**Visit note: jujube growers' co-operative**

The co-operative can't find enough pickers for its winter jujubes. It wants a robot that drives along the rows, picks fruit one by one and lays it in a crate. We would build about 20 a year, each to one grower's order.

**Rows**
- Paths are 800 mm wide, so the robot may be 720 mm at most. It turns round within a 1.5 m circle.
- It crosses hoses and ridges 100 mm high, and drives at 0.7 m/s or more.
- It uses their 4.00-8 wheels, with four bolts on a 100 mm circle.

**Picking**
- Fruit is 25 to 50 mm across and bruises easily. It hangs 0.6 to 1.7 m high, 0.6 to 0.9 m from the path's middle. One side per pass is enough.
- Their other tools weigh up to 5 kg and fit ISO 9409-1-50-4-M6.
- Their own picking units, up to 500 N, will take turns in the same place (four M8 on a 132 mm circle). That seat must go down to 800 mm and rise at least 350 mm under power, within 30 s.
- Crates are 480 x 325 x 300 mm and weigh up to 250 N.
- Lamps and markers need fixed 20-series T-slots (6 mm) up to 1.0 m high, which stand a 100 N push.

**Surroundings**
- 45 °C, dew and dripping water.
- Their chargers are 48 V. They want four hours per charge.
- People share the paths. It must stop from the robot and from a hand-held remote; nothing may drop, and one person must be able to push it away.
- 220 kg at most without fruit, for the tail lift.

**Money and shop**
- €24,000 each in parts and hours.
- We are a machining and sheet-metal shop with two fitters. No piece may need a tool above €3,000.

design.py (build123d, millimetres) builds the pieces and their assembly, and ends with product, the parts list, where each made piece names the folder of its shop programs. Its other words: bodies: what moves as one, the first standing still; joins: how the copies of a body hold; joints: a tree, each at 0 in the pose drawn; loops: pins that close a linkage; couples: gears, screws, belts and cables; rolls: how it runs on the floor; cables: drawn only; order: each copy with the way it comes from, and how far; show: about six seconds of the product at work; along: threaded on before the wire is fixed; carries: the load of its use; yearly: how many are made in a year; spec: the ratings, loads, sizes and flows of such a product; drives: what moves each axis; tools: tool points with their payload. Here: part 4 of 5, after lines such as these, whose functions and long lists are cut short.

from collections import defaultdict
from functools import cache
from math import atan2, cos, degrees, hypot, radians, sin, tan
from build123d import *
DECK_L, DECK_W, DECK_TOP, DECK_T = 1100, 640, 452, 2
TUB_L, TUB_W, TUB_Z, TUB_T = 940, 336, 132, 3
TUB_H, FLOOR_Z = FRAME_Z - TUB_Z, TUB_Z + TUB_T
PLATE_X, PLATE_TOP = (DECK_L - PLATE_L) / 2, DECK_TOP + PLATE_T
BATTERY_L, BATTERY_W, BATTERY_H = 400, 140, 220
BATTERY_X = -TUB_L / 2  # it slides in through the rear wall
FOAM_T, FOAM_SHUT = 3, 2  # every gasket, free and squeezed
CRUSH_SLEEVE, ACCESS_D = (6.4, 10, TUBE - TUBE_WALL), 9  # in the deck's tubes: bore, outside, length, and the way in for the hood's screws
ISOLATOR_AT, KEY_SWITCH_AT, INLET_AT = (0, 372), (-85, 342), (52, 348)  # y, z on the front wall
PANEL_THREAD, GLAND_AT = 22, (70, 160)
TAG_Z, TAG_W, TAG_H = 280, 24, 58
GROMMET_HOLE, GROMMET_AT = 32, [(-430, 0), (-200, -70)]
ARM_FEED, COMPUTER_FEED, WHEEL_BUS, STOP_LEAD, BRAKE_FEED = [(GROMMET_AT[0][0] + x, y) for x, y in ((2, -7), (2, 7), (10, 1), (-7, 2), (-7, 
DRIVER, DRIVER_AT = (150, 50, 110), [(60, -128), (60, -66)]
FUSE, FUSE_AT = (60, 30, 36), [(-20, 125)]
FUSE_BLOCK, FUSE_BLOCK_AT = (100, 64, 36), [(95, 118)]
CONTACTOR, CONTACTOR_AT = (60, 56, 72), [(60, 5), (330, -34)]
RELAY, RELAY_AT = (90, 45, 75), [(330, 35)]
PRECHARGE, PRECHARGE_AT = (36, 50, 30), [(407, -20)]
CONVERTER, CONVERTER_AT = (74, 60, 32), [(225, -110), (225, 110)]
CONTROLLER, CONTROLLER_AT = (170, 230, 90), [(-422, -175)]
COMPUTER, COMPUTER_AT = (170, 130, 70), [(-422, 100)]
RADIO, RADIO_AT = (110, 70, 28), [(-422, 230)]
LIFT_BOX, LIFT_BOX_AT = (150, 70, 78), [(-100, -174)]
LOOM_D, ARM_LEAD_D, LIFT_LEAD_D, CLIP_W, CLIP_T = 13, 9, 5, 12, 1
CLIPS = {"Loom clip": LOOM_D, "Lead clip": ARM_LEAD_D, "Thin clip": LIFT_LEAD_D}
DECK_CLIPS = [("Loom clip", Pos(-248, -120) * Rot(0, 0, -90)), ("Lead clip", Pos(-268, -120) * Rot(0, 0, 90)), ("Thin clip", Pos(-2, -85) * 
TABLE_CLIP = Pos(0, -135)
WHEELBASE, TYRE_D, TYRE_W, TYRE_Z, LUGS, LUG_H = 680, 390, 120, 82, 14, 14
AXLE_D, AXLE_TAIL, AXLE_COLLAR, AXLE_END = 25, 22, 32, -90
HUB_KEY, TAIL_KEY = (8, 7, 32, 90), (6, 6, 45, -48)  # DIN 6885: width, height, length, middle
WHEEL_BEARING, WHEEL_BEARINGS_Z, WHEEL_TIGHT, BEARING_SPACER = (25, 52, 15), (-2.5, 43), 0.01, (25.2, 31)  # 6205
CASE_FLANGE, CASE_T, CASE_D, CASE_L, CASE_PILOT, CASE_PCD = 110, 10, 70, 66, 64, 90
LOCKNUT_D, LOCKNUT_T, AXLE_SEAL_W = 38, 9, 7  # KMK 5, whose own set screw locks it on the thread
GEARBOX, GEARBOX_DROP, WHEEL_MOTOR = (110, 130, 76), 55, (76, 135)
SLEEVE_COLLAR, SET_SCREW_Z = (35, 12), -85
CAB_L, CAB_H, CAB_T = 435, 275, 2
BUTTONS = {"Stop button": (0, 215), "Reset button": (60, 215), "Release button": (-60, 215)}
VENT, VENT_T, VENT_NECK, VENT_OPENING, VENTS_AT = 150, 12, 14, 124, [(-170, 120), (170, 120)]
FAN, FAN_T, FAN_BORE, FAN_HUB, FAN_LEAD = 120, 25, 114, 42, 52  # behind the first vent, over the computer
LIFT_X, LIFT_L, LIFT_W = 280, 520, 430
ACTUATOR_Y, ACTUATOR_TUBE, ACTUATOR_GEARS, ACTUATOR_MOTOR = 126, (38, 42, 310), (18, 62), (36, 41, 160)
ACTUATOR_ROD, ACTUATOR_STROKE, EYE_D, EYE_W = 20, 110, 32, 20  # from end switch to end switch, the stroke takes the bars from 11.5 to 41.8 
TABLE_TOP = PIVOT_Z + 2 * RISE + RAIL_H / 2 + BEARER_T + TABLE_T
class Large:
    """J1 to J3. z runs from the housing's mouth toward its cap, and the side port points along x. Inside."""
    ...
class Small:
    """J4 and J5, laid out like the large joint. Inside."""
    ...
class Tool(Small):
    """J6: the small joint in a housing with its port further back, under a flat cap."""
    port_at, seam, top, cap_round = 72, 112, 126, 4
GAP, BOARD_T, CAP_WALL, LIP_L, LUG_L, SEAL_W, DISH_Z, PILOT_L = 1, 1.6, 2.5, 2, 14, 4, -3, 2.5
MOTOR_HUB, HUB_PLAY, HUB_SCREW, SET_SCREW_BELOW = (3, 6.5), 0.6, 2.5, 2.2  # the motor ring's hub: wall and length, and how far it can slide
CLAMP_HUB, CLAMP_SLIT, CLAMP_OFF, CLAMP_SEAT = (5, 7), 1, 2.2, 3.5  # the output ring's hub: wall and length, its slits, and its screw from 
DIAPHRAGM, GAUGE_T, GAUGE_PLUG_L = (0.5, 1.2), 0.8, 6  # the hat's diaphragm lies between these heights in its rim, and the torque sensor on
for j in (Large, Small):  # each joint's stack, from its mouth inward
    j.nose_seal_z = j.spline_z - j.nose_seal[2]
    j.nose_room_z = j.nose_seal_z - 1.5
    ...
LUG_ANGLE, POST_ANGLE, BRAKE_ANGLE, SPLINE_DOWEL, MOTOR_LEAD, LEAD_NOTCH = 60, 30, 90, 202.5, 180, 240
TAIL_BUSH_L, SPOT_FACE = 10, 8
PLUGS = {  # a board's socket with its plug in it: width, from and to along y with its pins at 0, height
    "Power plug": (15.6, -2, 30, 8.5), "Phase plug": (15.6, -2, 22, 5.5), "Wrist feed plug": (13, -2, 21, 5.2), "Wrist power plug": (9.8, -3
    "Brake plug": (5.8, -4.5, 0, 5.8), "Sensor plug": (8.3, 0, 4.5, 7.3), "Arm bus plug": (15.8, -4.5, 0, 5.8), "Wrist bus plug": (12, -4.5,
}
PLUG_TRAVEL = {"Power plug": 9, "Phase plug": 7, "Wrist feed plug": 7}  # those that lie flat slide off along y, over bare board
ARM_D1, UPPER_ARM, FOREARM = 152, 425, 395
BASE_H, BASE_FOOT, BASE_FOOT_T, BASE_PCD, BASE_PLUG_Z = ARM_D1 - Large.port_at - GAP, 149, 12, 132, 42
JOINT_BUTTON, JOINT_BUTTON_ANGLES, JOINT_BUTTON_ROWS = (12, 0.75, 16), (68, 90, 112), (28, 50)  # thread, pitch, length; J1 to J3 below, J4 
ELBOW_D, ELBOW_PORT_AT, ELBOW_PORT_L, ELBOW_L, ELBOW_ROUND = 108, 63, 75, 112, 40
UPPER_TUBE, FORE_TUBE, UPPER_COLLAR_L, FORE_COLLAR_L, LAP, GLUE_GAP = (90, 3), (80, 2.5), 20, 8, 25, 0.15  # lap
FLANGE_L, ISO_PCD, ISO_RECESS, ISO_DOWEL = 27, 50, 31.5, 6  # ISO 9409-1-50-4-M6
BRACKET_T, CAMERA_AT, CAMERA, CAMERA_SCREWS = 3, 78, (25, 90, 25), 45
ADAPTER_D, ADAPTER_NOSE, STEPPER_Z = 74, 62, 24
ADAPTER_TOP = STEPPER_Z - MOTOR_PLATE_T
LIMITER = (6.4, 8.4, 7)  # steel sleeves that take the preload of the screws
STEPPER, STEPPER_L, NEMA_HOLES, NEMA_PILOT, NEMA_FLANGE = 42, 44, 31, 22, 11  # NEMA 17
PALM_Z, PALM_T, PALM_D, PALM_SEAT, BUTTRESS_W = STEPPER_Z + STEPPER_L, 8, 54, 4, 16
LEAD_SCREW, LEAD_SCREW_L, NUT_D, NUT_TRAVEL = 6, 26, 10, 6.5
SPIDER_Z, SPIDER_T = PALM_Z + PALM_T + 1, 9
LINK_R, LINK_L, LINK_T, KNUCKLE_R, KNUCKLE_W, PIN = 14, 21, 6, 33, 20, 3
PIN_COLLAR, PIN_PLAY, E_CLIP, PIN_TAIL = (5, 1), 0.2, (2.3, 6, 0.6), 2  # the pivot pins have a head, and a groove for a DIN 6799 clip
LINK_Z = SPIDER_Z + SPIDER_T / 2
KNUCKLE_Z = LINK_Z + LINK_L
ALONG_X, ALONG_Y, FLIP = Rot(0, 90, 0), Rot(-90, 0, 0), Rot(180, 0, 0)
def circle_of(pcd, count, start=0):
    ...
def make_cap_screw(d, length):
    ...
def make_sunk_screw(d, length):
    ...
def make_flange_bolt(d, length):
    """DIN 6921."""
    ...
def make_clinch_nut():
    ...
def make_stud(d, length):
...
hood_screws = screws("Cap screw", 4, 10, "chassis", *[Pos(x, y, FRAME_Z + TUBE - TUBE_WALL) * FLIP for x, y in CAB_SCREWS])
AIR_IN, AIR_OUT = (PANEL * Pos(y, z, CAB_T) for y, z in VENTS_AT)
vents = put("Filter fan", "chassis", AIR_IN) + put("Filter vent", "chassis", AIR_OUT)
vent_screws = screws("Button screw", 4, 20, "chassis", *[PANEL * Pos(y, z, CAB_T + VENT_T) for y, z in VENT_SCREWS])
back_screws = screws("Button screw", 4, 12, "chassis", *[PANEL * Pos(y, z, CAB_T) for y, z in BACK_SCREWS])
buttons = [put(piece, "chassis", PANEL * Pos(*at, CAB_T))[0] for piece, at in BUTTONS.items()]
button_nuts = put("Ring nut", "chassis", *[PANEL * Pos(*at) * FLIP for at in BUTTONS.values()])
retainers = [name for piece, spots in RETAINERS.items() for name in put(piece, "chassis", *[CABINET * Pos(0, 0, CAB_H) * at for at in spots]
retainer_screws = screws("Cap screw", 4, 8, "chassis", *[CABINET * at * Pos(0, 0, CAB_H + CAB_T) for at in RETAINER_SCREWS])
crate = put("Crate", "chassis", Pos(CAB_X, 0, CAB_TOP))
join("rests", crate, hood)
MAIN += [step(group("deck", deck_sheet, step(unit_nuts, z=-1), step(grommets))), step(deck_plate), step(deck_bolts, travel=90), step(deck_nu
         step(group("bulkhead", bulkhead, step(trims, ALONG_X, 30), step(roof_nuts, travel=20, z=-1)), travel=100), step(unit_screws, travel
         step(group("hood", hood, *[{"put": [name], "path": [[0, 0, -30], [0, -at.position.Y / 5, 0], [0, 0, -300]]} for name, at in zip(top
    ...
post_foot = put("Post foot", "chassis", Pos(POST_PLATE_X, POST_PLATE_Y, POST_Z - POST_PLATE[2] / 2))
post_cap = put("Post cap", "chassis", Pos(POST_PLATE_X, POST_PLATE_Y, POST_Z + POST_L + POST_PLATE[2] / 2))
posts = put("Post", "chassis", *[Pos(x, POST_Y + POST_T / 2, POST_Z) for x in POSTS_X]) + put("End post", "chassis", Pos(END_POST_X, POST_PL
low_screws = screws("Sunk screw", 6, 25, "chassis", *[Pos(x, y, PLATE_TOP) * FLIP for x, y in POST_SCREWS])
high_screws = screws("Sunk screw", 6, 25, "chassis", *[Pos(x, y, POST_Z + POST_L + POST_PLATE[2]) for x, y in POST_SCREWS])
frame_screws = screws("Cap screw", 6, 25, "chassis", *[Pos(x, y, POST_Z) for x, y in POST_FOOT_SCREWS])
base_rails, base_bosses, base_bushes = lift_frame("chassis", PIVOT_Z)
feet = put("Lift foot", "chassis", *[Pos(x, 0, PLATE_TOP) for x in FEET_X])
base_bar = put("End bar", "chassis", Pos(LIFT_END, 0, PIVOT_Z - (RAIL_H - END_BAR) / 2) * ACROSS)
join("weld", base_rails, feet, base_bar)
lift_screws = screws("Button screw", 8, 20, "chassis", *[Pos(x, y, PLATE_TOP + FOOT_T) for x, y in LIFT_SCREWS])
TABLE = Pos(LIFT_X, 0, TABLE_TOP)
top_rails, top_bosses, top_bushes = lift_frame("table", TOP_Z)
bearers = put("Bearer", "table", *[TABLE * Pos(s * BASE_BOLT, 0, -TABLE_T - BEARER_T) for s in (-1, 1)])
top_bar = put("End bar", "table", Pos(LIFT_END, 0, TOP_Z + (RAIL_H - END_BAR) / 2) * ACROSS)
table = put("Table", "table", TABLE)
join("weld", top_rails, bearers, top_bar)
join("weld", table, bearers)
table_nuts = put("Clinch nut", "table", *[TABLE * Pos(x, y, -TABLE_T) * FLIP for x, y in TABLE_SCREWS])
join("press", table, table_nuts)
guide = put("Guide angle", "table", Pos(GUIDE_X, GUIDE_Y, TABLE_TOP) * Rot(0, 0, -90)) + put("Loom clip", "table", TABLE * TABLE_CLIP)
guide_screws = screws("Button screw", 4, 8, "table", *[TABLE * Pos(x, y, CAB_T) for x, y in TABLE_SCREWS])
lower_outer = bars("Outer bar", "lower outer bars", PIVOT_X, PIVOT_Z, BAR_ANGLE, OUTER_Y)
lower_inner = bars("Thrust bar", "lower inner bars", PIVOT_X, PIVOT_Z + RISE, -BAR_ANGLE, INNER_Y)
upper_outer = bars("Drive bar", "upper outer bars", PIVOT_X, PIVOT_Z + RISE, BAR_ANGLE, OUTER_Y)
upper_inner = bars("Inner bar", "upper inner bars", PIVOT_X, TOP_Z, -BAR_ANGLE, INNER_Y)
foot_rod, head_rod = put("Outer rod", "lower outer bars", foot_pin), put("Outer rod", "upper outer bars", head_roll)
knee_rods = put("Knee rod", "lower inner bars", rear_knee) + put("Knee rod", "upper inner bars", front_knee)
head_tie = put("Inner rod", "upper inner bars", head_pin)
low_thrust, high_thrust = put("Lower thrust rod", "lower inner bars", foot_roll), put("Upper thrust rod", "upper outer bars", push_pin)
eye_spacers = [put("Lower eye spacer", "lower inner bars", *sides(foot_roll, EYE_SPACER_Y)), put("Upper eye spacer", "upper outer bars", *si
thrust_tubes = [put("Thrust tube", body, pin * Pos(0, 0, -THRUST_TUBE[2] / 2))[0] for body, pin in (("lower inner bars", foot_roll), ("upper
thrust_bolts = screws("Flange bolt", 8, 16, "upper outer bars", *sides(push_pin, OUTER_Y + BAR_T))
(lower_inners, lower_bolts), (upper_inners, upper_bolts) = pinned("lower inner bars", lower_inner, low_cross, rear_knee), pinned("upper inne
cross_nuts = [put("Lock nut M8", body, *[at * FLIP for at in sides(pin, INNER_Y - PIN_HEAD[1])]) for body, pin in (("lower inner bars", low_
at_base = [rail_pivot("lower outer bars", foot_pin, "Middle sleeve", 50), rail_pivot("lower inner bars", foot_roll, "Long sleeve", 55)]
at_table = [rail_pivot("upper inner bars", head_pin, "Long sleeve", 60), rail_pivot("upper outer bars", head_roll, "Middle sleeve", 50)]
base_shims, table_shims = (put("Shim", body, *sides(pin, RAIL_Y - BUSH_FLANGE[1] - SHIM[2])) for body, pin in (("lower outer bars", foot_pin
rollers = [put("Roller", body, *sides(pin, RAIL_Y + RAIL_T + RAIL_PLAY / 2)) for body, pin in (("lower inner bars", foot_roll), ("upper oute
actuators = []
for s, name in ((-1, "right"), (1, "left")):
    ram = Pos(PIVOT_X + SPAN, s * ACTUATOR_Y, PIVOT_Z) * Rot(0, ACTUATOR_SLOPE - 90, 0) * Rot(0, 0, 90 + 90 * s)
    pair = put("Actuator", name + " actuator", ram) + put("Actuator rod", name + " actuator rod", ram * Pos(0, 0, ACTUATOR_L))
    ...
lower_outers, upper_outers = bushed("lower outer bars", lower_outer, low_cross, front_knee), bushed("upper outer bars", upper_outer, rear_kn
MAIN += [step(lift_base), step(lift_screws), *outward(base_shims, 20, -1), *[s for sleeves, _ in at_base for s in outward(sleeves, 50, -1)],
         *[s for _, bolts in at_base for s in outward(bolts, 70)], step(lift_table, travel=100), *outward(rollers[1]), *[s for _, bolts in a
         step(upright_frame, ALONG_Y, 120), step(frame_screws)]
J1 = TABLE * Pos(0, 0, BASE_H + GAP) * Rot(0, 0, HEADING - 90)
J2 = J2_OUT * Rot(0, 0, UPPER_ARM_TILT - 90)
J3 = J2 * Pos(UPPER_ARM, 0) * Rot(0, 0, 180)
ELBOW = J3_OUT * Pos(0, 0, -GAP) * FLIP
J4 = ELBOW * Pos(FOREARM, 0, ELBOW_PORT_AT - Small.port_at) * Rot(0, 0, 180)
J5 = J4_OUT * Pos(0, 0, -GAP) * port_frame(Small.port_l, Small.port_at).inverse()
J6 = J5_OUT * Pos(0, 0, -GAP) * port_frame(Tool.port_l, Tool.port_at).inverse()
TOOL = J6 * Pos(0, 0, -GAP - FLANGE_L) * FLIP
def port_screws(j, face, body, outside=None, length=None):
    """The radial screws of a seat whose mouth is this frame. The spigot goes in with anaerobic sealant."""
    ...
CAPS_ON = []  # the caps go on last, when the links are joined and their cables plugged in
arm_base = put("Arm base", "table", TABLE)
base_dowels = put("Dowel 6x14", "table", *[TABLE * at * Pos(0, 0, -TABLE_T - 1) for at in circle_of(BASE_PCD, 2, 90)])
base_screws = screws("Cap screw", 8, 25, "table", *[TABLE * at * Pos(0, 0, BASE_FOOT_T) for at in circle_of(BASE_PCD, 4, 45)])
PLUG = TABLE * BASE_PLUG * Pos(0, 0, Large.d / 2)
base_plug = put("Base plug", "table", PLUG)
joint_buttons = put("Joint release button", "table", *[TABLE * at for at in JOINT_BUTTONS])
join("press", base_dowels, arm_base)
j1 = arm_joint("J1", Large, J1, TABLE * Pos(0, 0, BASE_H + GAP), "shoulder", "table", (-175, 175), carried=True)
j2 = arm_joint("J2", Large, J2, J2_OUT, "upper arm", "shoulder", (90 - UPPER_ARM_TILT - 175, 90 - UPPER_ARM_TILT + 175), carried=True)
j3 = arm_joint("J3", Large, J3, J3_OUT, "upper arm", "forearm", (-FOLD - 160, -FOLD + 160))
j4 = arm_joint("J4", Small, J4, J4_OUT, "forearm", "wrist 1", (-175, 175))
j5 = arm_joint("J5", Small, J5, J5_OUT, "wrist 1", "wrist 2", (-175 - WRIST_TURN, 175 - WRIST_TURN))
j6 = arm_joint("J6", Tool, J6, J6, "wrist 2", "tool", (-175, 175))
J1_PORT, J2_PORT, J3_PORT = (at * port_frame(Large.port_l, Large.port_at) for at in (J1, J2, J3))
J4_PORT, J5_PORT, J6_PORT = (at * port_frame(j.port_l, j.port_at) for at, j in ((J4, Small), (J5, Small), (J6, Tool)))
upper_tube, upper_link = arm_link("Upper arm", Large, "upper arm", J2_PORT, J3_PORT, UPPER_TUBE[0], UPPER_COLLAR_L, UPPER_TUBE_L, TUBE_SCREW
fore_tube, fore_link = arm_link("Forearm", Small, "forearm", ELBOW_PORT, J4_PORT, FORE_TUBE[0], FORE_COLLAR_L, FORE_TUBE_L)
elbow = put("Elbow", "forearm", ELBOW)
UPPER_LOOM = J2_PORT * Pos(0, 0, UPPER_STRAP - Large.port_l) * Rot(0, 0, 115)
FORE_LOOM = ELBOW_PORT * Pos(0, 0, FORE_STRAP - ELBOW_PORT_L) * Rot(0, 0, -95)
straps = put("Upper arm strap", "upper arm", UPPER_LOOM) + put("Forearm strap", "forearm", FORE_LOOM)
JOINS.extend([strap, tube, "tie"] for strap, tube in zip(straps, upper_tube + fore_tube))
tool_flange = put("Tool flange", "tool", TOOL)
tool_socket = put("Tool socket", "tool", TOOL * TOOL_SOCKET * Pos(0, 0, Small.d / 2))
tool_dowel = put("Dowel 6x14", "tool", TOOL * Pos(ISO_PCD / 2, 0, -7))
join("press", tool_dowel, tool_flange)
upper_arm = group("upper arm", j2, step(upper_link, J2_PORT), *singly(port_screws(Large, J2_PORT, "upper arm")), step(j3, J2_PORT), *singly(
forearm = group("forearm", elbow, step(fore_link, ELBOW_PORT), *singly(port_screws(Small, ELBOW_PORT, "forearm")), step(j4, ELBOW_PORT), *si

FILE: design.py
MAIN += [
    step(group("arm base", arm_base, step(base_dowels, z=-1))), step(base_screws, travel=100), *singly(joint_buttons, 30),
    step(j1), *singly(port_screws(Large, TABLE * Pos(0, 0, BASE_H), "table", Large.d, 16)), step(base_plug, PLUG),
    step(upper_arm, J1_PORT), *singly(port_screws(Large, J1_PORT, "shoulder")),
    step(forearm, ELBOW), *singly(port_screws(Large, ELBOW * FLIP, "forearm", ELBOW_D)),
    step(j5, J4, z=-1), *singly(port_screws(Small, J5_PORT, "wrist 1")),
    step(j6, J5, z=-1), *singly(port_screws(Small, J6_PORT, "wrist 2")),
    step(group("tool flange", tool_flange, step(tool_dowel, TOOL), *singly(tool_socket)), TOOL), *singly(port_screws(Small, TOOL * Pos(0, 0, -FLANGE_L) * FLIP, "tool")),
    *CAPS_ON,
]

# ---------------------------------------------------------------- camera and gripper
bracket, adapter, palm = (put(name, "tool", TOOL) for name in ("Camera bracket", "Gripper adapter", "Palm"))
camera = put("Camera", "tool", TOOL * Pos(CAMERA_AT, 0, BRACKET_T))
camera_screws = screws("Cap screw", 3, 6, "tool", *[TOOL * Pos(x, y) * FLIP for x, y in CAMERA_HOLES])
adapter_screws = screws("Cap screw", 6, 25, "tool", *[TOOL * at * Pos(0, 0, BRACKET_T + LIMITER[2]) for at in circle_of(ISO_PCD, 4, 45)])
limiters = put("Limiter", "tool", *[TOOL * at * Pos(0, 0, BRACKET_T) for at in circle_of(ISO_PCD, 4, 45)])
inserts = put("Insert", "tool", *[TOOL * at * Pos(0, 0, ADAPTER_TOP) for at in PLATE_SCREWS])
stepper = put("Stepper", "tool", TOOL * Pos(0, 0, STEPPER_Z)) + put("Lead screw", "lead screw", TOOL * Pos(0, 0, STEPPER_Z))
motor_plate = put("Motor plate", "tool", TOOL * Pos(0, 0, STEPPER_Z) * FLIP)
tie_screws = screws("Sunk screw", 3, 40, "tool", *[TOOL * at * Pos(0, 0, ADAPTER_TOP + 0.1) * FLIP for at in STEPPER_SCREWS])
plate_screws = screws("Cap screw", 3, 8, "tool", *[TOOL * at * Pos(0, 0, STEPPER_Z) for at in PLATE_SCREWS])
stepper_screws = screws("Cap screw", 3, 8, "tool", *[TOOL * at * Pos(0, 0, PALM_Z + PALM_SEAT) for at in STEPPER_SCREWS])
spider, lead_nut = put("Spider", "spider", TOOL), put("Lead nut", "spider", TOOL * Pos(0, 0, SPIDER_Z))
join("press", inserts, adapter)  # knurled, and melted in with a hot tip
join("glue", lead_nut, spider)
joint("grip", "slide", "tool", "spider", TOOL * Pos(0, 0, LINK_Z), (0, NUT_TRAVEL))
joint("lead screw", "hinge", "tool", "lead screw", TOOL * Pos(0, 0, PALM_Z))
COUPLES.append({"follows": "lead screw", "drive": "grip", "ratio": -360 / 2, "between": stepper[1:] + lead_nut, "unit": True})
DRIVES.append({"joint": "grip", "by": stepper, "rated": 100, "peak": 150, "speed": 12})


def clipped(piece, body, across, *places):
    """Pivot pins through a fork, each with its clip; gives the steps that put them in."""
    pins, seats = put(piece, body, *places), [at * Pos(0, 0, across + PIN_PLAY) * Rot(0, 0, 90) for at in places]
    clips = put("E-clip", body, *seats)
    JOINS.extend([clip, pin, "snap"] for clip, pin in zip(clips, pins))
    return [step(pins, places[0], across + 4, -1), step(clips, seats[0] * ALONG_X, 6, -1)]


spider_steps, finger_steps = [], []
for k in range(3):
    ray, link_body, finger_body = TOOL * Rot(0, 0, 120 * k), f"link {k + 1}", f"finger {k + 1}"
    pin = lambda r, z, length: ray * Pos(r, -length / 2, z) * ALONG_Y
    link, knuckle, finger = put("Finger link", link_body, ray), put("Knuckle", finger_body, ray), put("Finger", finger_body, ray)
    spider_pin_in = clipped("Spider pin", "spider", SPIDER_W, pin(LINK_R, LINK_Z, SPIDER_W))
    pivot_pins_in = clipped("Knuckle pin", finger_body, KNUCKLE_W, *[pin(r, KNUCKLE_Z, KNUCKLE_W) for r in (LINK_R, KNUCKLE_R)])
    finger_inserts = put("Short insert", finger_body, *[pin(r, z, KNUCKLE_W) * FLIP for r, z in FINGER_PIN_AT])
    finger_screws = screws("Button screw", 3, KNUCKLE_W, finger_body, *[pin(r, z, -KNUCKLE_W) for r, z in FINGER_PIN_AT])  # two screws free a finger, with the hand left on the arm
    join("press", finger_inserts, knuckle)
    joint(f"knuckle {k + 1}", "hinge", "tool", finger_body, pin(KNUCKLE_R, KNUCKLE_Z, 0))
    joint(f"link {k + 1}", "hinge", "spider", link_body, pin(LINK_R, LINK_Z, 0))
    loop(link_body, finger_body, pin(LINK_R, KNUCKLE_Z, 0))
    spider_steps += [step(link, TOOL, 30), *spider_pin_in]
    finger_steps += [step(group(finger_body, knuckle, *singly(finger_inserts, 10)), ray * ALONG_X, 50), *pivot_pins_in, step(finger, ray * ALONG_X, 50), *singly(finger_screws, 22)]
hand = group("hand", palm, step(group("spider", spider, step(lead_nut, TOOL, 20), *spider_steps), TOOL, 40))
MAIN += [step(group("camera", bracket, step(camera, TOOL), step(camera_screws, TOOL, z=-1)), TOOL), step(group("adapter", adapter, step(inserts, TOOL)), TOOL), step(limiters, TOOL), step(adapter_screws, TOOL),
         step(group("gripper motor", motor_plate, step(stepper, TOOL), step(tie_screws, TOOL, z=-1)), TOOL), step(plate_screws, TOOL, 80), step(hand, TOOL), step(stepper_screws, TOOL, 70), *finger_steps,
         {"put": straps, "in_place": "tied"}, *WHEELS_ON, step(crate, travel=100)]

# ================================================================ cables
def along(body, frame, *corners):
    return [(body, Vector(point(frame, *corner))) for corner in corners]


def cable(d, corners, finish="black rubber", bend=3.1):
    """Laid in straights from corner to corner, with a bend of so many diameters at each, or as wide a one as fits."""
    legs = [b - a for (_, a), (_, b) in zip(corners, corners[1:])]
    wanted = [0, *(bend * d * tan(radians(a.get_angle(b)) / 2) for a, b in zip(legs, legs[1:])), 0]
    share = [min(1, leg.length / (a + b + 1e-9)) for leg, a, b in zip(legs, wanted, wanted[1:])]
    reach = [0, *(size * min(a, b) for size, a, b in zip(wanted[1:], share, share[1:])), 0]
    through = []
    for k, leg in enumerate(legs):
        heading = leg.normalized()
        ends = [(corners[k][0], corners[k][1] + heading * reach[k]), (corners[k + 1][0], corners[k + 1][1] - heading * reach[k + 1])]
        if leg.length - reach[k] - reach[k + 1] < 0.5:
            ends = ends[1:] if k == len(legs) - 1 else ends[:1]
        through += [[body, [round(v, 2) for v in at], [round(v, 4) for v in heading]] for body, at in ends]
    CABLES.append({"d": d, "finish": finish, "through": through})


def fixed(*corners):
    return along("chassis", HERE, *corners)


def in_clip(d, floor):
    return floor + d / 2 + CLIP_T + 0.3


# ---------------------------------------------------------------- in the tub and the cabinet
RED, BLUE, GREY = "#b02018 rubber", "#3f78c8 rubber", "#7d858a rubber"
POLE_X, POLE_Z, WALL_X, TERMINAL_Z = BATTERY_X + BATTERY_L + 14, FLOOR_Z + 170, TUB_L / 2, FLOOR_Z + 22
STUD_Z, DRIVER_Z, CONVERTER_Z = (FLOOR_Z + size[2] for size in (CONTACTOR, DRIVER, CONVERTER))
SWITCH_Z, KEY_Z, MOTOR_X, MOTOR_Y = ISOLATOR_AT[1], KEY_SWITCH_AT[1], (WHEELBASE - WHEEL_MOTOR[0] + 4) / 2, TUB_W / 2 - TUB_T - GEARBOX[2] / 2
STOP_AT = (-DECK_L / 2 - FOAM_SHUT - CAB_T + 40, DECK_TOP + BUTTONS["Stop button"][1])


def face_of(size, spots, axis, side):
    """Where a side of the first of these units lies; axis 0 is x."""
    return spots[0][axis] + side * size[axis] / 2


FUSE_Y, BLOCK_X, BLOCK_Y = face_of(FUSE, FUSE_AT, 1, -1), face_of(FUSE_BLOCK, FUSE_BLOCK_AT, 0, 1), face_of(FUSE_BLOCK, FUSE_BLOCK_AT, 1, -1)
STUD_X, STUD_Y, DRIVER_X = face_of(CONTACTOR, CONTACTOR_AT, 0, 1), face_of(CONTACTOR, CONTACTOR_AT, 1, 1), face_of(DRIVER, DRIVER_AT, 0, 1)
CONVERTER_X, CONVERTER_Y = face_of(CONVERTER, CONVERTER_AT, 0, -1), face_of(CONVERTER, CONVERTER_AT, 1, 1)
COMPUTER_Y, CONTROLLER_Y = face_of(COMPUTER, COMPUTER_AT, 1, -1), face_of(CONTROLLER, CONTROLLER_AT, 1, 1)
SECOND_X, RELAY_X, RELAY_Z = face_of(CONTACTOR, CONTACTOR_AT[1:], 0, -1), face_of(RELAY, RELAY_AT, 0, -1), FLOOR_Z + RELAY[2]
LIFT_BOX_X, LIFT_BOX_Y = (face_of(LIFT_BOX, LIFT_BOX_AT, axis, 1) for axis in (0, 1))

cable(8, fixed((POLE_X, 14, POLE_Z), (-28, 14, POLE_Z), (-35, 45, TERMINAL_Z), (-35, FUSE_Y, TERMINAL_Z)), RED)  # battery plus to the main fuse
cable(8, fixed((-5, FUSE_Y, TERMINAL_Z), (-5, 40, TERMINAL_Z), (-5, 40, SWITCH_Z + 5), (330, 0, SWITCH_Z + 5), (WALL_X - 40, 0, SWITCH_Z + 5)), RED)  # main fuse to the isolator
cable(8, fixed((WALL_X - 40, 0, SWITCH_Z - 5), (78, 0, SWITCH_Z - 5), (78, 0, STUD_Z)), RED)  # isolator to the first contactor
cable(8, fixed((POLE_X, -16, POLE_Z), (105, -16, POLE_Z), (105, 25, TERMINAL_Z), (105, BLOCK_Y, TERMINAL_Z)))  # battery minus to the minus bar
cable(8, fixed((STUD_X, -13, 190), (240, -13, 190), (265, -15, 190), (SECOND_X, -15, 190)), RED)  # first contactor to the second
cable(8, fixed((312, -20, STUD_Z), (312, -20, 265), (150, 100, 265), (110, 105, 225), (110, 105, FLOOR_Z + FUSE_BLOCK[2])), RED)  # second contactor to the switched bus of the fuse block
cable(5, fixed((77, STUD_Y, TERMINAL_Z), (77, BLOCK_Y, TERMINAL_Z)), RED)  # ahead of both, to its permanent bus
cable(4, fixed((RELAY_X, 22, 198), (STUD_X, 22, 198)))  # safety relay to the coil and mirror contact of each contactor
cable(4, fixed((340, face_of(RELAY, RELAY_AT, 1, -1), 190), (340, face_of(CONTACTOR, CONTACTOR_AT[1:], 1, 1), 190)))
cable(4, fixed((348, -50, STUD_Z), (348, -50, 232), (407, -35, 232), (407, -35, FLOOR_Z + PRECHARGE[2])))  # resistor across the second contactor
cable(4, fixed((WALL_X - 35, KEY_SWITCH_AT[0], KEY_Z), (410, KEY_SWITCH_AT[0], KEY_Z), (360, 30, KEY_Z), (360, 30, RELAY_Z)))  # key switch to the safety relay
cable(4, fixed((236, 95, CONVERTER_Z), (236, 95, 235), (300, 48, 235), (300, 48, RELAY_Z)))  # 24 V to the safety relay
cable(4, fixed((128, 135, FLOOR_Z + FUSE_BLOCK[2]), (128, 135, 250), (360, 48, 250), (360, 48, RELAY_Z)))  # 48 V from the permanent bus to its contacts for the arm's brakes
cable(4, fixed((325, 22, RELAY_Z), (325, 22, 290), (60, -55, 290), (60, -55, DRIVER_Z)))  # its enable and the brake release, to the wheel drivers
for k, ((_, y), motor_y) in enumerate(zip(DRIVER_AT, (-MOTOR_Y, MOTOR_Y))):
    cable(9, fixed(*[(*corner, TERMINAL_Z) for corner in ((131 - 13 * k, BLOCK_Y), (131 - 13 * k, 46 - 6 * k), (178 - 13 * k, 6 - 6 * k), (178 - 13 * k, y), (DRIVER_X, y))]))  # fuse block to a wheel driver
    for x, past, end in ((112, 235, MOTOR_X), (8, -45, -MOTOR_X)):
        cable(8, fixed((x, y, DRIVER_Z), (x, y, 330), (past, motor_y, 330), (end, motor_y, 330)))  # driver to a wheel motor
cable(5, fixed((BLOCK_X, 130, TERMINAL_Z), (CONVERTER_X, 130, TERMINAL_Z)))  # fuse block to the converters
cable(5, fixed((BLOCK_X, 95, TERMINAL_Z), (168, 95, TERMINAL_Z), (205, 40, TERMINAL_Z), (205, CONVERTER_Y, TERMINAL_Z)))
cable(8, fixed((66, BLOCK_Y, TERMINAL_Z), (66, 56, TERMINAL_Z), (66, 56, 395), (*ARM_FEED, 395), (*ARM_FEED, 500), (ARM_FEED[0], CONTROLLER_Y, 500)))  # and to the arm controller
cable(5, fixed((252, 105, CONVERTER_Z), (252, 105, 200), (252, 40, 405), (*COMPUTER_FEED, 405), (*COMPUTER_FEED, 490), (COMPUTER_FEED[0], COMPUTER_Y, 490)))  # 24 V to the computer
cable(5, fixed((252, -105, CONVERTER_Z), (252, -105, 200), (252, -55, 400), (*GROMMET_AT[1], 400), (*GROMMET_AT[1], 485), (-160, -100, 485), (-160, LIFT_BOX_Y, 485)))  # 24 V to the lift controller
cable(4, fixed((WHEEL_BUS[0], COMPUTER_Y, 510), (*WHEEL_BUS, 510), (*WHEEL_BUS, 414), (-300, -30, 414), (-5, -80, 414), (-5, -80, DRIVER_Z)))  # CAN to the wheel drivers
cable(4, fixed((127, -78, DRIVER_Z), (127, -78, 262), (127, -112, 262), (127, -112, DRIVER_Z)))
cable(5, fixed((STOP_AT[0], STOP_LEAD[1], STOP_AT[1]), (*STOP_LEAD, STOP_AT[1]), (*STOP_LEAD, 380), (335, 22, 380), (335, 40, 300), (335, 40, RELAY_Z)))  # buttons and radio stop to the safety relay
cable(4, fixed((315, 38, RELAY_Z), (315, 38, 300), (315, 10, 372), (*BRAKE_FEED, 372), (*BRAKE_FEED, 525), (BRAKE_FEED[0], CONTROLLER_Y, 525)))  # its brake and release lines to the arm controller
for s in (-1, 1):  # reset and release button
    cable(3, fixed((STOP_AT[0], 60 * s, STOP_AT[1]), (-490, 60 * s, STOP_AT[1]), (-490, 6 * s, STOP_AT[1] + 6), (STOP_AT[0], 6 * s, STOP_AT[1] + 6)))
cable(3, fixed((-460, RADIO_AT[0][1], DECK_TOP + RADIO[2]), (-460, RADIO_AT[0][1], 630), (-480, 0, STOP_AT[1] - 7), (STOP_AT[0], 0, STOP_AT[1] - 7)))  # the radio's stop contacts
cable(4, fixed((STOP_AT[0], -5, STOP_AT[1]), (-470, -5, STOP_AT[1]), (-470, -100, STOP_AT[1]), (-470, -100, DECK_TOP + CONTROLLER[2])))  # on to the arm controller's safety input
cable(4, fixed((-400, COMPUTER_Y + COMPUTER[1], 466), (-400, face_of(RADIO, RADIO_AT, 1, -1), 466)))  # computer to radio
cable(3, along("chassis", AIR_IN * Pos(FAN_LEAD, 0, -VENT_NECK - FAN_T), (0, FAN_LEAD, 0), (0, FAN_LEAD, -35), (0, COMPUTER[2] - VENTS_AT[0][1], -35)))  # 24 V to the fan, from the computer's supply terminals
cable(5, fixed((-365, COMPUTER_Y, 462), (-365, CONTROLLER_Y, 462)))  # computer to arm controller
cable(4, fixed((-400, CONTROLLER_Y, 475), (-400, -8, 475), (-365, -8, 488), (-347, -8, 488)))  # its switched 24 V and CAN for the gripper join the outside loom
for s, name, (_, ram), (_, clip) in zip((-1, 1), ("right", "left"), actuators, DECK_CLIPS[:1:-1]):  # to the actuators, with a bight on the plate for their travel
    gears, x, low, lying = ACTUATOR_MOTOR[1] + ACTUATOR_TUBE[0] / 2 + 1, clip.position.X, in_clip(LIFT_LEAD_D, DECK_TOP), PLATE_TOP + 4
    cable(LIFT_LEAD_D, fixed((LIFT_BOX_X, -155 + 5 * s, 470), (x, -155 + 5 * s, 470), (x, -108, low), (x, -66, low), (x, 25 * s, 484), (135, 25 * s, 484), (185, 110 * s, lying), (235, 110 * s, lying), (285, 20 * s, lying))
          + along(name + " actuator", ram, (0, gears + 35, 40), (0, gears, 40)))

# ---------------------------------------------------------------- on the front wall
cable(6, fixed((POLE_X - 7, 24, POLE_Z), (POLE_X - 7, GLAND_AT[0], POLE_Z), (170, GLAND_AT[0], POLE_Z), (300, *GLAND_AT), (600, *GLAND_AT), (715, 50, 200), (650, INLET_AT[0], 310),
               (590, *INLET_AT), (WALL_X + 85, *INLET_AT)), bend=12)  # charging lead
cable(1.2, along("chassis", FRONT * Pos(KEY_SWITCH_AT[0], 0), (0, KEY_Z - 14, 7), (4, TAG_Z - 6, 9), (4, TAG_Z - 6, 1), (0, KEY_Z - 14, 2)), "black fabric")  # cord of the tag

# ---------------------------------------------------------------- from the cabinet over the table's edge to the arm
LOOM_Y, ON_TABLE, UPPER_R, FORE_R = -LIFT_W / 2 - 17, in_clip(LOOM_D, TABLE_TOP), (UPPER_TUBE[0] + LOOM_D) / 2 + 0.5, (FORE_TUBE[0] + LOOM_D) / 2 + 0.5


def deck_bight(d, clip, slot_y, outside):
    """Out of the bulkhead, through a clip and round a bight that the rising lift takes up."""
    x, z = clip.position.X, in_clip(d, DECK_TOP)
    return fixed((x, slot_y, 488), (x, clip.position.Y + 32, z), (x, outside, z), (-125, outside, z))

def coil(y, pitch):
    """Turns of a lead behind the camera, which the wrist draws out."""
    r, middle = 15, -32
    return along("tool", TOOL, *[(CAMERA_AT - r + r * (1, -1, -1, 1)[k % 4], y + k * pitch / 4, middle + r * (1, 1, -1, -1)[k % 4]) for k in range(1, 16)])


cable(ARM_LEAD_D, fixed((-385, CONTROLLER_Y, 488), (-385, -30, 488)) + deck_bight(ARM_LEAD_D, DECK_CLIPS[1][1], -30, -286) + fixed((-85, LOOM_Y - 12, 505), (15, LOOM_Y - 12, 555), (62, LOOM_Y - 12, 680))
      + along("table", HERE, (84, LOOM_Y - 12, 820), (112, LOOM_Y - 8, ON_TABLE + 12), (110, -130, ON_TABLE + 12)) + along("table", PLUG, (8, 0, 90), (8, 0, 34)), GREY, 6)  # arm controller to the base
WRIST_FORK, TABLE_LOOM_Y = along("forearm", ELBOW, (FOREARM + 5, 54, 50)), TABLE_CLIP.position.Y
cable(LOOM_D, fixed((-390, COMPUTER_Y, 488), (-390, -8, 488)) + deck_bight(LOOM_D, DECK_CLIPS[0][1], -8, -270) + fixed((-99, LOOM_Y, 515), (-2, LOOM_Y, 555), (58, LOOM_Y, 666))
      + along("table", HERE, (94, LOOM_Y, 814), (138, LOOM_Y - 8, ON_TABLE + 22), (195, TABLE_LOOM_Y, ON_TABLE + 8), (240, TABLE_LOOM_Y, ON_TABLE))
      + along("table", HERE, (445, TABLE_LOOM_Y, ON_TABLE), (462, 150, ON_TABLE), (376, 150, ON_TABLE), (385, 20, ON_TABLE), (408, -58, ON_TABLE + 8))  # the bight that J1 to J3 take up
      + along("shoulder", HERE, (444, -45, 1000))
      + along("upper arm", HERE, (432, -47, 1120)) + along("upper arm", UPPER_LOOM, (UPPER_R, 0, -30), (UPPER_R, 0, 30)) + along("upper arm", HERE, (494, -24, 1235), (612, 16, 1246))
      + along("forearm", ELBOW, (30, -105, 20), (110, -62, 112), (160, 12, 122), (195, 45, 85)) + along("forearm", FORE_LOOM, (FORE_R + 1, 0, -55), (FORE_R, 0, -20), (FORE_R, 0, 30)) + WRIST_FORK, GREY, 5)  # outside loom; it slides in its straps
cable(4, along("upper arm", UPPER_LOOM, (UPPER_R, 0, -12)) + along("upper arm", HERE, (478, -45, 1085)) + along("shoulder", HERE, (490, -45, 985)) + along("table", HERE, (410, -48, ON_TABLE + 18)), bend=30)  # the camera lead, where it hangs out of the loom
cable(4, along("upper arm", UPPER_LOOM, (UPPER_R, 0, -12)) + along("upper arm", HERE, (466, -45, 1085)) + along("shoulder", HERE, (468, -45, 1010)) + along("table", HERE, (410, -48, ON_TABLE + 18)), bend=30)  # and the stepper's
cable(4, WRIST_FORK + along("tool", TOOL, (150, 66, -45), (105, 52, -17)) + coil(52, -5) + along("tool", TOOL, (CAMERA_AT, 33, BRACKET_T)), bend=8)  # camera
cable(4, WRIST_FORK + along("tool", TOOL, (150, 74, -45), (105, 59, -17)) + coil(59, 5) + along("tool", TOOL, (45, 75, 34), (10, 55, 36), (10, STEPPER / 2, 36)), bend=8)  # stepper
cable(4, fixed((-375, 45, DECK_TOP + COMPUTER[2]), (-375, 10, 684), (-300, -16, 682), (-262, -30, 610), (-165, -146, 575), (-160, -150, DECK_TOP + LIFT_BOX[2])), bend=10)  # computer to lift controller, by the upper slot
cable(5, fixed((-400, 60, DECK_TOP + COMPUTER[2]), (-400, 45, 690), (-305, 40, 682), (-265, 85, 630), (-150, 151, 602), (-70, 182, 665))
      + along("table", HERE, (-15, 165, 770), (-4, 125, 956), (110, 180, ON_TABLE), (230, 180, ON_TABLE), (220, 90, ON_TABLE), (80, 50, 945))
      + along("table", PLUG, (-8, 0, 80), (-8, 0, 34)), BLUE, 14)  # computer to the base

# ---------------------------------------------------------------- inside the arm
# The arm cable is a bundle of loose, fine-stranded cores without a sheath, so that it takes a joint's twist over its whole length between two plugs.
ARM_CABLE = {("Large", "power"): 5, ("Large", "bus"): 3, ("Small", "power"): 3.2, ("Small", "bus"): 2.5}


def polar(r, angle, z):
    return r * cos(radians(angle)), r * sin(radians(angle)), z


def loop_height(j):
    """Where the leads cross under the cap."""
    return j.board_top + (16.3 if j is Large else 26.6)


def from_plug(j, at, body, use, reach=10):
    """A lead's first straight: along the board out of a plug that lies, or up out of one that stands."""
    piece = j.sockets[use][0]
    _, y0, y1, high = PLUGS[piece]
    corners = [(0, y1, high / 2), (0, y1 + reach, high / 2)] if piece in PLUG_TRAVEL else [(0, (y0 + y1) / 2, z) for z in (high, high + reach)]
    return along(body, at * socket_place(j, use), *corners)


def through_shaft(j, at, body, output, use):
    """From a plug on the board, in a loop under the cap, and down the hollow shaft, power and bus side by side."""
    top, (x, y) = loop_height(j), ((-2.5, -2.5) if j is Large else (2.3, 0)) if "bus" in use else ((2, 1) if j is Large else (-2, 0))
    reach, turn = {"shaft": (15, [(-8, 36, top)]), "wrist": (10, [(17, 30, top)]), "shaft bus": (10.5, [])}[use] if j is Large else (top - j.board_top - PLUGS[j.sockets[use][0]][3], [])
    return from_plug(j, at, body, use, reach) + along(body, at, *turn, (x, y, top)) + along(output, at, (x, y, DISH_Z + 6))


def through_port(j, at, body, use):
    """From a plug on the board, down through its notch and out at the side port; the tool housing's port lies over the board's edge."""
    past_ring, top, y = j.ring_z + j.ring_w + 10, loop_height(j), -5 if "bus" in use else 2
    if j is Large:
        reach, way = (10.5, [(49, y, top), (49.5, y, past_ring)]) if "bus" in use else (14, [(46, 9, j.board_top + 8), (50, y - 1, j.board_z - 16), (50, y, past_ring)])
        return from_plug(j, at, body, use, reach) + along(body, at, *way, (j.port_l + 2, y, j.port_at + 4))
    y, high = (-2, top - 8) if "bus" in use else (2.5, top)
    way = [(30, y, high), (30, y, past_ring + 4)] if j is Small else [(31, y, high), (33, y, j.board_top + 4)]
    return from_plug(j, at, body, use, high - j.board_top - PLUGS[j.sockets[use][0]][3]) + along(body, at, *way, (j.port_l - 7, y, j.port_at))


ARM_JOINTS = [(Large, J1, "shoulder", "table"), (Large, J2, "upper arm", "shoulder"), (Large, J3, "upper arm", "forearm"), (Small, J4, "forearm", "wrist 1"), (Small, J5, "wrist 1", "wrist 2"), (Tool, J6, "wrist 2", "tool")]
for cores, uses, aside in (("power", ("shaft", "shaft", "wrist", "shaft", "shaft", "shaft"), 0), ("bus", ("shaft bus",) * 6, 5)):
    shafts = [through_shaft(*row, use) for row, use in zip(ARM_JOINTS, uses)]
    ports = [through_port(*row[:3], "port" if cores == "power" else "port bus") for row in ARM_JOINTS]
    for size, corners in (("Large", shafts[0] + along("table", TABLE, (0, 0, BASE_PLUG_Z + aside)) + along("table", PLUG, (-aside, 0, -8))), ("Large", shafts[1][:-1] + ports[0][::-1]), ("Large", ports[1] + ports[2][::-1]),
                          ("Small", shafts[2] + along("forearm", ELBOW, (0, aside, ELBOW_PORT_AT)) + ports[3][::-1]), ("Small", shafts[3] + ports[4][::-1]), ("Small", shafts[4] + ports[5][::-1])):
        cable(ARM_CABLE[size, cores], corners, bend=3)
cable(ARM_CABLE["Small", "bus"], shafts[5] + along("tool", TOOL * TOOL_SOCKET, (0, 0, 0), (0, 0, Small.d / 2 - 23)), bend=3)  # CAN to the tool socket
for k, at in enumerate(JOINT_BUTTONS):  # two cores to each button: the release line, and its own back to the plug, where it joins the bus cores
    row, column = divmod(k, 3)
    way_in = (7.5 - 3 * row, 3 * (column - 1))
    cable(3, along("table", TABLE * at, (0, 0, -JOINT_BUTTON[2]), (0, 0, -JOINT_BUTTON[2] - 16 + 4 * column)) + along("table", PLUG, (*way_in, -30), (*way_in, -8)))
for j, at, body, _ in ARM_JOINTS:  # motor, brake and torque sensor to their board
    notch, over = j.board_d / 2 - 2, PLUGS["Sensor plug"][3] + 7
    rise = [polar(45, LEAD_NOTCH - 12, j.board_z - 9), polar(44, LEAD_NOTCH + 3, j.board_top + 3)] if j is Large else [polar(notch - 2.5, LEAD_NOTCH, z) for z in (j.brake_z + 11, loop_height(j))]
    cable(j.lead_d, along(body, at, *[polar(j.lead_r, MOTOR_LEAD, z) for z in (j.stator_z + j.stator_l, j.brake_z + 9)], *rise) + from_plug(j, at, body, "motor", 10 if j is Large else 9.6)[::-1], bend=3)
    brake_side, sensor_side = (LEAD_NOTCH + s * (5 if j is Large else -5) for s in (1, -1))
    cable(1.6, along(body, at, *[polar(r, brake_side, z) for r, z in ((j.brake_d / 2, j.brake_z + 10), (notch, j.brake_z + 10), (notch, j.board_top + over))]) + from_plug(j, at, body, "brake", 8.5)[::-1])
    in_wall = [polar(j.can_pcd / 2, LEAD_NOTCH, z) for z in (j.web_z + GAUGE_PLUG_L, j.brake_z + 4)]  # its contacts go into their plug when it is through
    cable(1.6, along(body, at, *in_wall, polar(notch, sensor_side, j.brake_z + 13), polar(notch, sensor_side, j.board_top + over)) + from_plug(j, at, body, "sensor", 7)[::-1])

# ================================================================ what each piece is
STEEL, ALUMINIUM, SHEET_ALUMINIUM = "mild steel S235", "aluminium 6061-T6", "aluminium 5052-H32"
BLACK, PALE, ARM_GREY, BRIGHT = "black paint", "#b9c6c3 paint", "#c4c9cc paint", "aluminium"


def made(material, finish, *names, **more):
    PIECES.update({name: {"folder": name.lower().replace(" ", "_"), "material": material, "finish": finish, **more} for name in names})


def bought(what, finish, grams, material="steel C45", **more):
    """grams: the mass of each piece of the unit, by its name."""
    PIECES.update({name: {"bought": what, "finish": finish, "material": material, "grams": mass, **more} for name, mass in grams.items()})


made(STEEL, BLACK, "Battery hoop", "Battery runner", "Battery stop", "Side tube", "End tube", "Rear tube", "Inner tube", "Cross tube", "Rail", "Pivot boss", "Lift foot", "End bar", "Table")
made("structural steel S355", BLACK, "Tub", "Front wall", "Rear wall", "Bearer", "Inner bar", "Thrust bar", "Outer bar", "Drive bar")
made("steel C45", "zinc steel", "Inner rod", "Knee rod", "Outer rod")
made("steel C45", "nickel", "Short sleeve", "Middle sleeve", "Long sleeve")  # the lining of the bushes would wear zinc off
made("alloy steel 42CrMo4", "zinc steel", "Lower thrust rod", "Upper thrust rod")  # bar as sold, quenched and tempered: 165 MPa with the loaded arm out to the side
made("steel C45", "blackened steel", "Hub", "Axle", "Axle cap", "Bearing spacer", "Large rotor shaft", "Small rotor shaft")
made("stainless steel 303", "stainless steel", "Large hollow shaft", "Small hollow shaft")
made(SHEET_ALUMINIUM, BLACK, "Deck sheet", "Battery door", "Service hatch")
made(SHEET_ALUMINIUM, PALE, "Hood", "Back panel", "Bulkhead", "End retainer", "Side retainer")
made(SHEET_ALUMINIUM, BRIGHT, "Guide angle", "Camera bracket", "Motor plate")
made(ALUMINIUM, "black anodised aluminium", "Bearing case", "Thrust tube")
made(ALUMINIUM, BRIGHT, "Deck plate", "Post cap", "Post foot", *[f"{size} {name}" for size in ("Large", "Small") for name in ("output flange", "motor housing", "rear plate")])
made("aluminium 6063-T6", BRIGHT, "Post", "End post")
made(ALUMINIUM, ARM_GREY, "Arm base", "Upper arm collar", "Upper arm tube", "Forearm collar", "Forearm tube", "Tool flange")
made("aluminium A356", ARM_GREY, "Large housing", "Small housing", "Tool housing", "Elbow")
made("PA12", ARM_GREY, "Large cap", "Small cap", "Tool cap")
made("PA12", "#e4e6dc plastic", "Gripper adapter", "Palm", "Spider", "Finger link", "Knuckle")
made("TPU", "#2fb3b8 plastic", "Finger")  # 95 Shore A: each presses a 22 mm fruit with 5 N, and a larger one with as much as the motor is set to give
made("acetal (POM)", "black plastic", "Roller", "Lower eye spacer", "Upper eye spacer")
made("foam", "#a9aeb1 rubber", "Large cap gasket", "Small cap gasket")  # closed-cell EPDM
made("foam", "black rubber", "Door gasket", "Hatch gasket", "Back gasket")  # closed-cell EPDM
made("FR4", "green plastic", "Large joint board", "Small joint board")

PIECES.update({f"Lock nut M{d}": {"bought": f"ISO10511 M{d}"} for d in (4, 6, 8)})
PIECES.update({"Clinch nut": {"bought": "CLINCH M4"}, "Clinch stud": {"bought": "STUD M4x15"}, "Insert": {"bought": "INSERT M3x6"}, "Short insert": {"bought": "INSERT M3x4"}})
PIECES["E-clip"] = {"bought": f"DIN6799 {E_CLIP[0]}"}
PIECES.update({"Gland": {"bought": "GLAND M12", "finish": "black plastic"}, "Gland nut": {"bought": "ISO4035 M12x1.5"}})
for name in ("Sunk screw M3x10", "Sunk screw M4x12", "Sunk screw M4x16", "Sunk screw M3x8"):  # those that show on the arm
    PIECES[name]["finish"] = "stainless steel"
PIECES.update({f"Dowel {size}": {"bought": f"ISO2338 {size}"} for size in ("6x14", "3x6", "3x8")})
PIECES["Dowel 3x6"]["finish"] = ARM_GREY  # touched up when the link is bonded
# Both rings of the rotors' bearings are pressed, so they have the larger clearance C3.
bought("ball bearing 6806 C3, 30x42x7, shielded", "steel", {"Bearing 6806 outer": 14, "Bearing 6806 inner": 10}, "bearing steel 100Cr6")
bought("ball bearing 6803 C3, 17x26x5, shielded", "steel", {"Bearing 6803 outer": 5, "Bearing 6803 inner": 3}, "bearing steel 100Cr6")
bought("wheel 4.00-8, chevron tyre on a steel rim, 4 x 100", "#26282a rubber", {"Tyre": 2600}, "rubber NR")
bought("wheel 4.00-8, chevron tyre on a steel rim, 4 x 100", BLACK, {"Rim": 1700}, STEEL)
bought("brushless motor 48 V 400 W with right-angle gearbox 70:1, brake and encoder", "dark grey paint", {"Gearmotor": 4000, "Gearmotor sleeve": 350}, "aluminium A380")
PIECES["Gearmotor"]["threads"] = threads(8, circle_of(CASE_PCD, 4, 45), -TUB_T, -TUB_T - 16)
PIECES["Gearmotor sleeve"]["threads"] = threads(6, [SET_SCREW], SLEEVE_COLLAR[0] / 2, AXLE_TAIL / 2)
bought("shaft seal 32x52x7", "black rubber", {"Axle seal": 14}, "rubber NBR")
bought("bearing locknut KMK 5 M25x1.5, with its locking screw", "steel", {"Axle nut": 36}, threads=[thread(AXLE_D, (0, 0, 0), (0, 0, LOCKNUT_T), pitch=1.5)])
bought("parallel key DIN 6885 A 8x7x32", "steel", {"Hub key": 13})
bought("parallel key DIN 6885 A 6x6x45", "steel", {"Tail key": 12})
bought("tube plug 30x30", "black plastic", {"Tube plug": 5}, "LDPE")
bought("membrane grommet 32, IP65", "black rubber", {"Grommet": 4}, "rubber EPDM")
bought("membrane grommet 32 for several cables, IP65", "black rubber", {"Loom grommet": 4}, "rubber EPDM")
bought("edge trim for 2 mm sheet, cut to length", "black rubber", {"Long edge trim": 7, "Short edge trim": 4}, "rubber EPDM")
for name, d in CLIPS.items():
    bought(f"cable clip {d} mm, P shape", "black plastic", {name: 1}, "PA6")
bought("spacer sleeve 6.4x10x28", "zinc steel", {"Crush sleeve": 10})
bought("shim ring DIN 988 12x18x1", "steel", {"Shim": 1.1})
bought("filter vent 150 x 150 with louvres and mat, IP54", "#c9cdcb plastic", {"Filter vent": 120}, "ABS")
bought("filter fan 150 x 150, 24 V 5 W, 55 m3/h, with louvres, mat and finger guard, IP54", "#c9cdcb plastic", {"Filter fan": 300}, "ABS")
bought("LiFePO4 battery 48 V 30 Ah with 60 A BMS protection, thermistor and fused charging port", "#27406e plastic", {"Battery": 13000}, "ABS")
bought("two-channel brushless driver 48 V 2 x 25 A with CAN, enable input, and brake outputs with a release input", "black anodised aluminium", {"Wheel driver": 700}, ALUMINIUM)
bought("fuse holder with 60 A 80 V fuse", "black plastic", {"Fuse holder": 90}, "PBT-GF30 V0")
bought("fuse block 58 V 100 A with split bus and minus bar, fuses 30, 30, 30, 10, 10 A and 2 A", "black plastic", {"Fuse block": 190}, "PBT-GF30 V0")
bought("DC contactor 48 V 100 A with 24 V coil and mirror contact", "black plastic", {"Contactor": 400}, "PBT-GF30 V0")
bought("safety relay 24 V, two channels, with monitored reset, feedback loop, safety contacts of 6 A, a delayed output and two break contacts", "#d8b21c plastic", {"Safety relay": 260}, "PA6-GF30 V0")
bought("precharge resistor 22 ohm 50 W in an aluminium case", BRIGHT, {"Precharge resistor": 60}, ALUMINIUM)
bought("DC converter 48 V to 24 V 12 A", BRIGHT, {"Converter": 300}, ALUMINIUM)
bought("arm controller 48 V 30 A with a safety input, fused brake and release lines, and a switched tool output 24 V 2 A with CAN", "dark grey paint", {"Arm controller": 2100}, STEEL)
bought("embedded computer 24 V 60 W", "black anodised aluminium", {"Computer": 1600}, ALUMINIUM)
bought("radio receiver with two safety stop contacts, and network switch, 24 V 5 W", "dark grey paint", {"Radio": 220}, STEEL)
bought("synchronising controller for two actuators 24 V 2 x 5 A, in an IP65 case with sealed cable entries", "#2a2030 plastic", {"Lift controller": 450}, "ABS")
bought("battery isolator switch 48 V 100 A, 22 mm", "black plastic", {"Isolator": 120}, "PBT-GF30 V0")
bought("key switch 48 V 2 A, 22 mm", "#3a3842 plastic", {"Key switch": 45}, "PBT-GF30 V0")
bought("parking socket with charging plug 58 V 10 A, 22 mm", "black plastic", {"Inlet": 70}, "PBT-GF30 V0")
bought("emergency stop button 48 V 6 A, two NC contacts, 22 mm", "#c0281e plastic", {"Stop button": 60}, "PBT-GF30 V0")
bought("push button 48 V 2 A, momentary, 22 mm, blue", "#2a55b0 plastic", {"Reset button": 30}, "PBT-GF30 V0")
bought("push button 48 V 6 A, momentary, shrouded, 22 mm, IP65", "black plastic", {"Release button": 30}, "PBT-GF30 V0")
bought("push button 48 V 0.5 A, momentary, shrouded, 12 mm, IP67, with its sealing washer", "black plastic", {"Joint release button": 5}, "PBT-GF30 V0",
       threads=[thread(JOINT_BUTTON[0], (0, 0, 0), (0, 0, -JOINT_BUTTON[2]), True, JOINT_BUTTON[1])])
for name in ("Isolator", "Key switch", "Inlet", *BUTTONS):
    PIECES[name]["threads"] = [thread(PANEL_THREAD, (0, 0, 0), (0, 0, -25), True, 1.5)]
bought("ring nut M22x1.5", "black plastic", {"Ring nut": 3}, "PA6-GF30", threads=[thread(PANEL_THREAD, (0, 0, 0), (0, 0, 6), pitch=1.5)])
bought("key tag", "#5a78d0 plastic", {"Key tag": 4}, "PP")
bought("webbing loop 16 mm with two eyelets", "black fabric", {"Tow loop": 12}, "fabric")
bought("fruit crate 480 x 325 x 300", "#efead6 plastic", {"Crate": 1400}, "PP")
bought("wrapped flanged bush 12x14x12, PTFE-lined on a solid bronze back, ISO 3547", "bronze", {"Bush": 5}, "phosphor bronze")
bought(f"linear actuator 24 V 5 A 6000 N {ACTUATOR_STROKE} mm, self-locking, with safety nut, Hall counter and end switches", BRIGHT, {"Actuator": 1700, "Actuator rod": 400}, ALUMINIUM)
bought("hook-and-loop cable strap 12 mm", "#1f3f9a fabric", {"Upper arm strap": 4, "Forearm strap": 4}, "fabric")
bought("arm connector 48 V 32 A with bus, brake, release and Ethernet contacts, M20, angled hood with cord grips", "#23242c plastic", {"Base plug": 110}, "PBT-GF30 V0", threads=[thread(BASE_PLUG_THREAD, (0, 0, 0), (0, 0, -8), True, 1.5)])
bought("compression limiter 6.4x8.4x7", "zinc steel", {"Limiter": 1.3})
for name, across, mass in (("Spider pin", SPIDER_W, 1), ("Knuckle pin", KNUCKLE_W, 1.4)):
    bought(f"hinge pin {PIN} x {across + PIN_TAIL}, with a head and a groove for a clip", "stainless steel", {name: mass}, "stainless steel 303")
bought("tool socket M8, 3 poles, for the CAN bus, with a cap that terminates it", "steel", {"Tool socket": 9}, "brass C360", threads=[thread(8, (0, 0, 0), (0, 0, -23), True)])
bought("colour and depth camera, USB 5 V 2 W", BRIGHT, {"Camera": 72}, ALUMINIUM, threads=threads(3, [Pos(0, y) for _, y in CAMERA_HOLES], 0, 5))
for name, mass, finish in (("Stepper", 270, BLACK), ("Lead screw", 14, "steel"), ("Lead nut", 4, "brass")):
    bought("NEMA 17 lead screw stepper motor 24 V 1.2 A with encoder and CAN driver, Tr6x2 screw and nut", finish, {name: mass})
PIECES["Stepper"]["threads"] = threads(3, STEPPER_SCREWS, STEPPER_L, STEPPER_L - NEMA_FLANGE)
for name, what, mass, finish in (("Power plug", "XT60PW socket and plug, 30 A", 9, "#d8b21c"), ("Phase plug", "MR30PW socket and plug, 15 A, 30 A peak", 4, "#d8b21c"), ("Wrist feed plug", "XT30PW socket and plug, 15 A", 3, "#d8b21c"),
                                 ("Wrist power plug", "Micro-Fit 3.0 socket and plug, 2 poles, 8.5 A", 1.2, "black"), ("Wrist phase plug", "Micro-Fit 3.0 socket and plug, 3 poles, 8.5 A", 1.6, "black"),
                                 ("Brake plug", "DF13 socket and plug, 2 poles, 150 V 1 A", 0.2, "#e6e0cc"), ("Sensor plug", "JST GH socket and plug, 4 poles", 0.3, "#e6e0cc"),
                                 ("Arm bus plug", "DF13 socket and plug, 10 poles, 150 V 1 A", 0.7, "#e6e0cc"), ("Wrist bus plug", "DF13 socket and plug, 7 poles, 150 V 1 A", 0.5, "#e6e0cc")):
    bought(what + ", with tinned pins", finish + " plastic", {name: mass}, "PA6-GF30 V0")
for j, size, watts, holding, scale, motor_scale, pole in ((Large, 25, 550, 2.5, 1, 1, 1.5), (Small, 14, 100, 0.4, 0.31, 0.18, 1.28)):
    grams = lambda scale=scale, **parts: {f"{j.name} {name.replace('_', ' ')}": round(mass * scale) for name, mass in parts.items()}
    reducer = f"strain wave reducer unit size {size}, hat type with crossed roller bearing, high-torque series, 100:1, with a torque sensor 3.3 V on its diaphragm"
    bought(reducer, "steel", grams(circular_spline=185, flexspline=165, wave_generator=170, output_outer_ring=410, output_inner_ring=380))
    bought(reducer, "#b8802c rubber", grams(torque_sensor=5), "silicone")
    PIECES[j.name + " output inner ring"]["threads"] = threads(j.screw, rim_screws(j), j.bearing_z, j.bearing_z + 3.2 * j.screw)
    bought(f"frameless motor {j.stator_d} mm 48 V {watts} W", "copper", grams(motor_scale, stator=480, magnet_ring=130), "electrical steel M270-35A")
    bought(f"spring-applied brake 48 V {holding} N m, with a hexagon hub and a floating disc", "blackened steel", grams(motor_scale, brake=230, brake_hub=25, brake_disc=20))
    for name, hub, mass, tapped_hole in (("motor", "flatted", 16, threads(HUB_SCREW, [motor_hub_screw(j)], 0, j.flat + MOTOR_HUB[0])), ("output", "clamping", 20, threads(HUB_SCREW, [clamp_screw(j)], -CLAMP_SLIT / 2, -7))):
        bought(f"nonius magnet ring {j.encoder_d} mm on a {hub} hub, 32 and 31 pole pairs of {pole} mm", "dark grey plastic", {f"{j.name} {name} encoder": mass}, ALUMINIUM, threads=tapped_hole)
    bought(f"shaft seal {j.seal_seat}x{j.bore}x{SEAL_W}", "black rubber", grams(seal=14), "rubber NBR")
    for name, (bore, outside, width) in (("rotor_seal", j.rotor_seal), ("nose_seal", j.nose_seal)):
        bought(f"shaft seal {bore}x{outside}x{width}", "black rubber", grams(**{name: 3}), "rubber NBR")
    bought(f"polymer bush {j.hollow_d}x{j.shaft_bore}x{TAIL_BUSH_L}", "#d9d2a8 plastic", {j.name + " tail bush": 1 if j is Large else 0.3}, "acetal (POM)")
    bought(f"hexagon pillar M{j.can_screw}x{j.post_l}, male and female", "brass", {j.name + " board post": 3}, "brass C360", threads=[thread(j.can_screw, (0, 0, 0), (0, 0, -post_stud(j)), True), thread(j.can_screw, (0, 0, j.post_l), (0, 0, j.post_l - 7))])

PIECES["Axle"]["threads"] = [thread(AXLE_D, (0, 0, AXLE_THREAD[0]), (0, 0, AXLE_THREAD[1]), True, 1.5)]

if __name__ == "__main__":
    assembly = Compound(children=[
        *[at * make_tub() for at in PLACES["Tub"]],  # Tub
        *[at * make_front_wall() for at in PLACES["Front wall"]],  # Front wall
        *[at * make_rear_wall() for at in PLACES["Rear wall"]],  # Rear wall
        *[at * make_inner_tube() for at in PLACES["Inner tube"]],  # Inner tube
        *[at * make_cross_tube() for at in PLACES["Cross tube"]],  # Cross tube
        *[at * make_side_tube() for at in PLACES["Side tube"]],  # Side tube
        *[at * make_end_tube() for at in PLACES["End tube"]],  # End tube
        *[at * make_rear_tube() for at in PLACES["Rear tube"]],  # Rear tube
        *[at * make_tube_plug() for at in PLACES["Tube plug"]],  # Tube plug
        *[at * make_stud(4, 15) for at in PLACES["Clinch stud"]],  # Clinch stud
        *[at * make_clinch_nut() for at in PLACES["Clinch nut"]],  # Clinch nut
        *[at * make_ring(*CRUSH_SLEEVE) for at in PLACES["Crush sleeve"]],  # Crush sleeve
        *[at * make_gearmotor() for at in PLACES["Gearmotor"]],  # Gearmotor
        *[at * make_gearmotor_sleeve() for at in PLACES["Gearmotor sleeve"]],  # Gearmotor sleeve
        *[at * make_set_screw(6, 8) for at in PLACES["Set screw M6x8"]],  # Set screw M6x8
        *[at * make_bearing_case() for at in PLACES["Bearing case"]],  # Bearing case
        *[at * make_axle() for at in PLACES["Axle"]],  # Axle
        *[at * make_hub() for at in PLACES["Hub"]],  # Hub
        *[at * make_outer_ring(*WHEEL_BEARING) for at in PLACES["Bearing 6205 outer"]],  # Bearing 6205 outer
        *[at * make_inner_ring(*WHEEL_BEARING) for at in PLACES["Bearing 6205 inner"]],  # Bearing 6205 inner
        *[at * make_bearing_spacer() for at in PLACES["Bearing spacer"]],  # Bearing spacer
        *[at * make_ring(AXLE_COLLAR, WHEEL_BEARING[1], AXLE_SEAL_W) for at in PLACES["Axle seal"]],  # Axle seal
        *[at * make_axle_nut() for at in PLACES["Axle nut"]],  # Axle nut
        *[at * make_key(*HUB_KEY[:3]) for at in PLACES["Hub key"]],  # Hub key
        *[at * make_key(*TAIL_KEY[:3]) for at in PLACES["Tail key"]],  # Tail key
        *[at * make_axle_cap() for at in PLACES["Axle cap"]],  # Axle cap
        *[at * make_sunk_screw(8, 20) for at in PLACES["Sunk screw M8x20"]],  # Sunk screw M8x20
        *[at * make_cap_screw(8, 25) for at in PLACES["Cap screw M8x25"]],  # Cap screw M8x25
        *[at * make_rim() for at in PLACES["Rim"]],  # Rim
        *[at * make_tyre() for at in PLACES["Tyre"]],  # Tyre
        *[at * make_flange_bolt(12, 16) for at in PLACES["Flange bolt M12x16"]],  # Flange bolt M12x16
        *[at * make_battery_runner() for at in PLACES["Battery runner"]],  # Battery runner
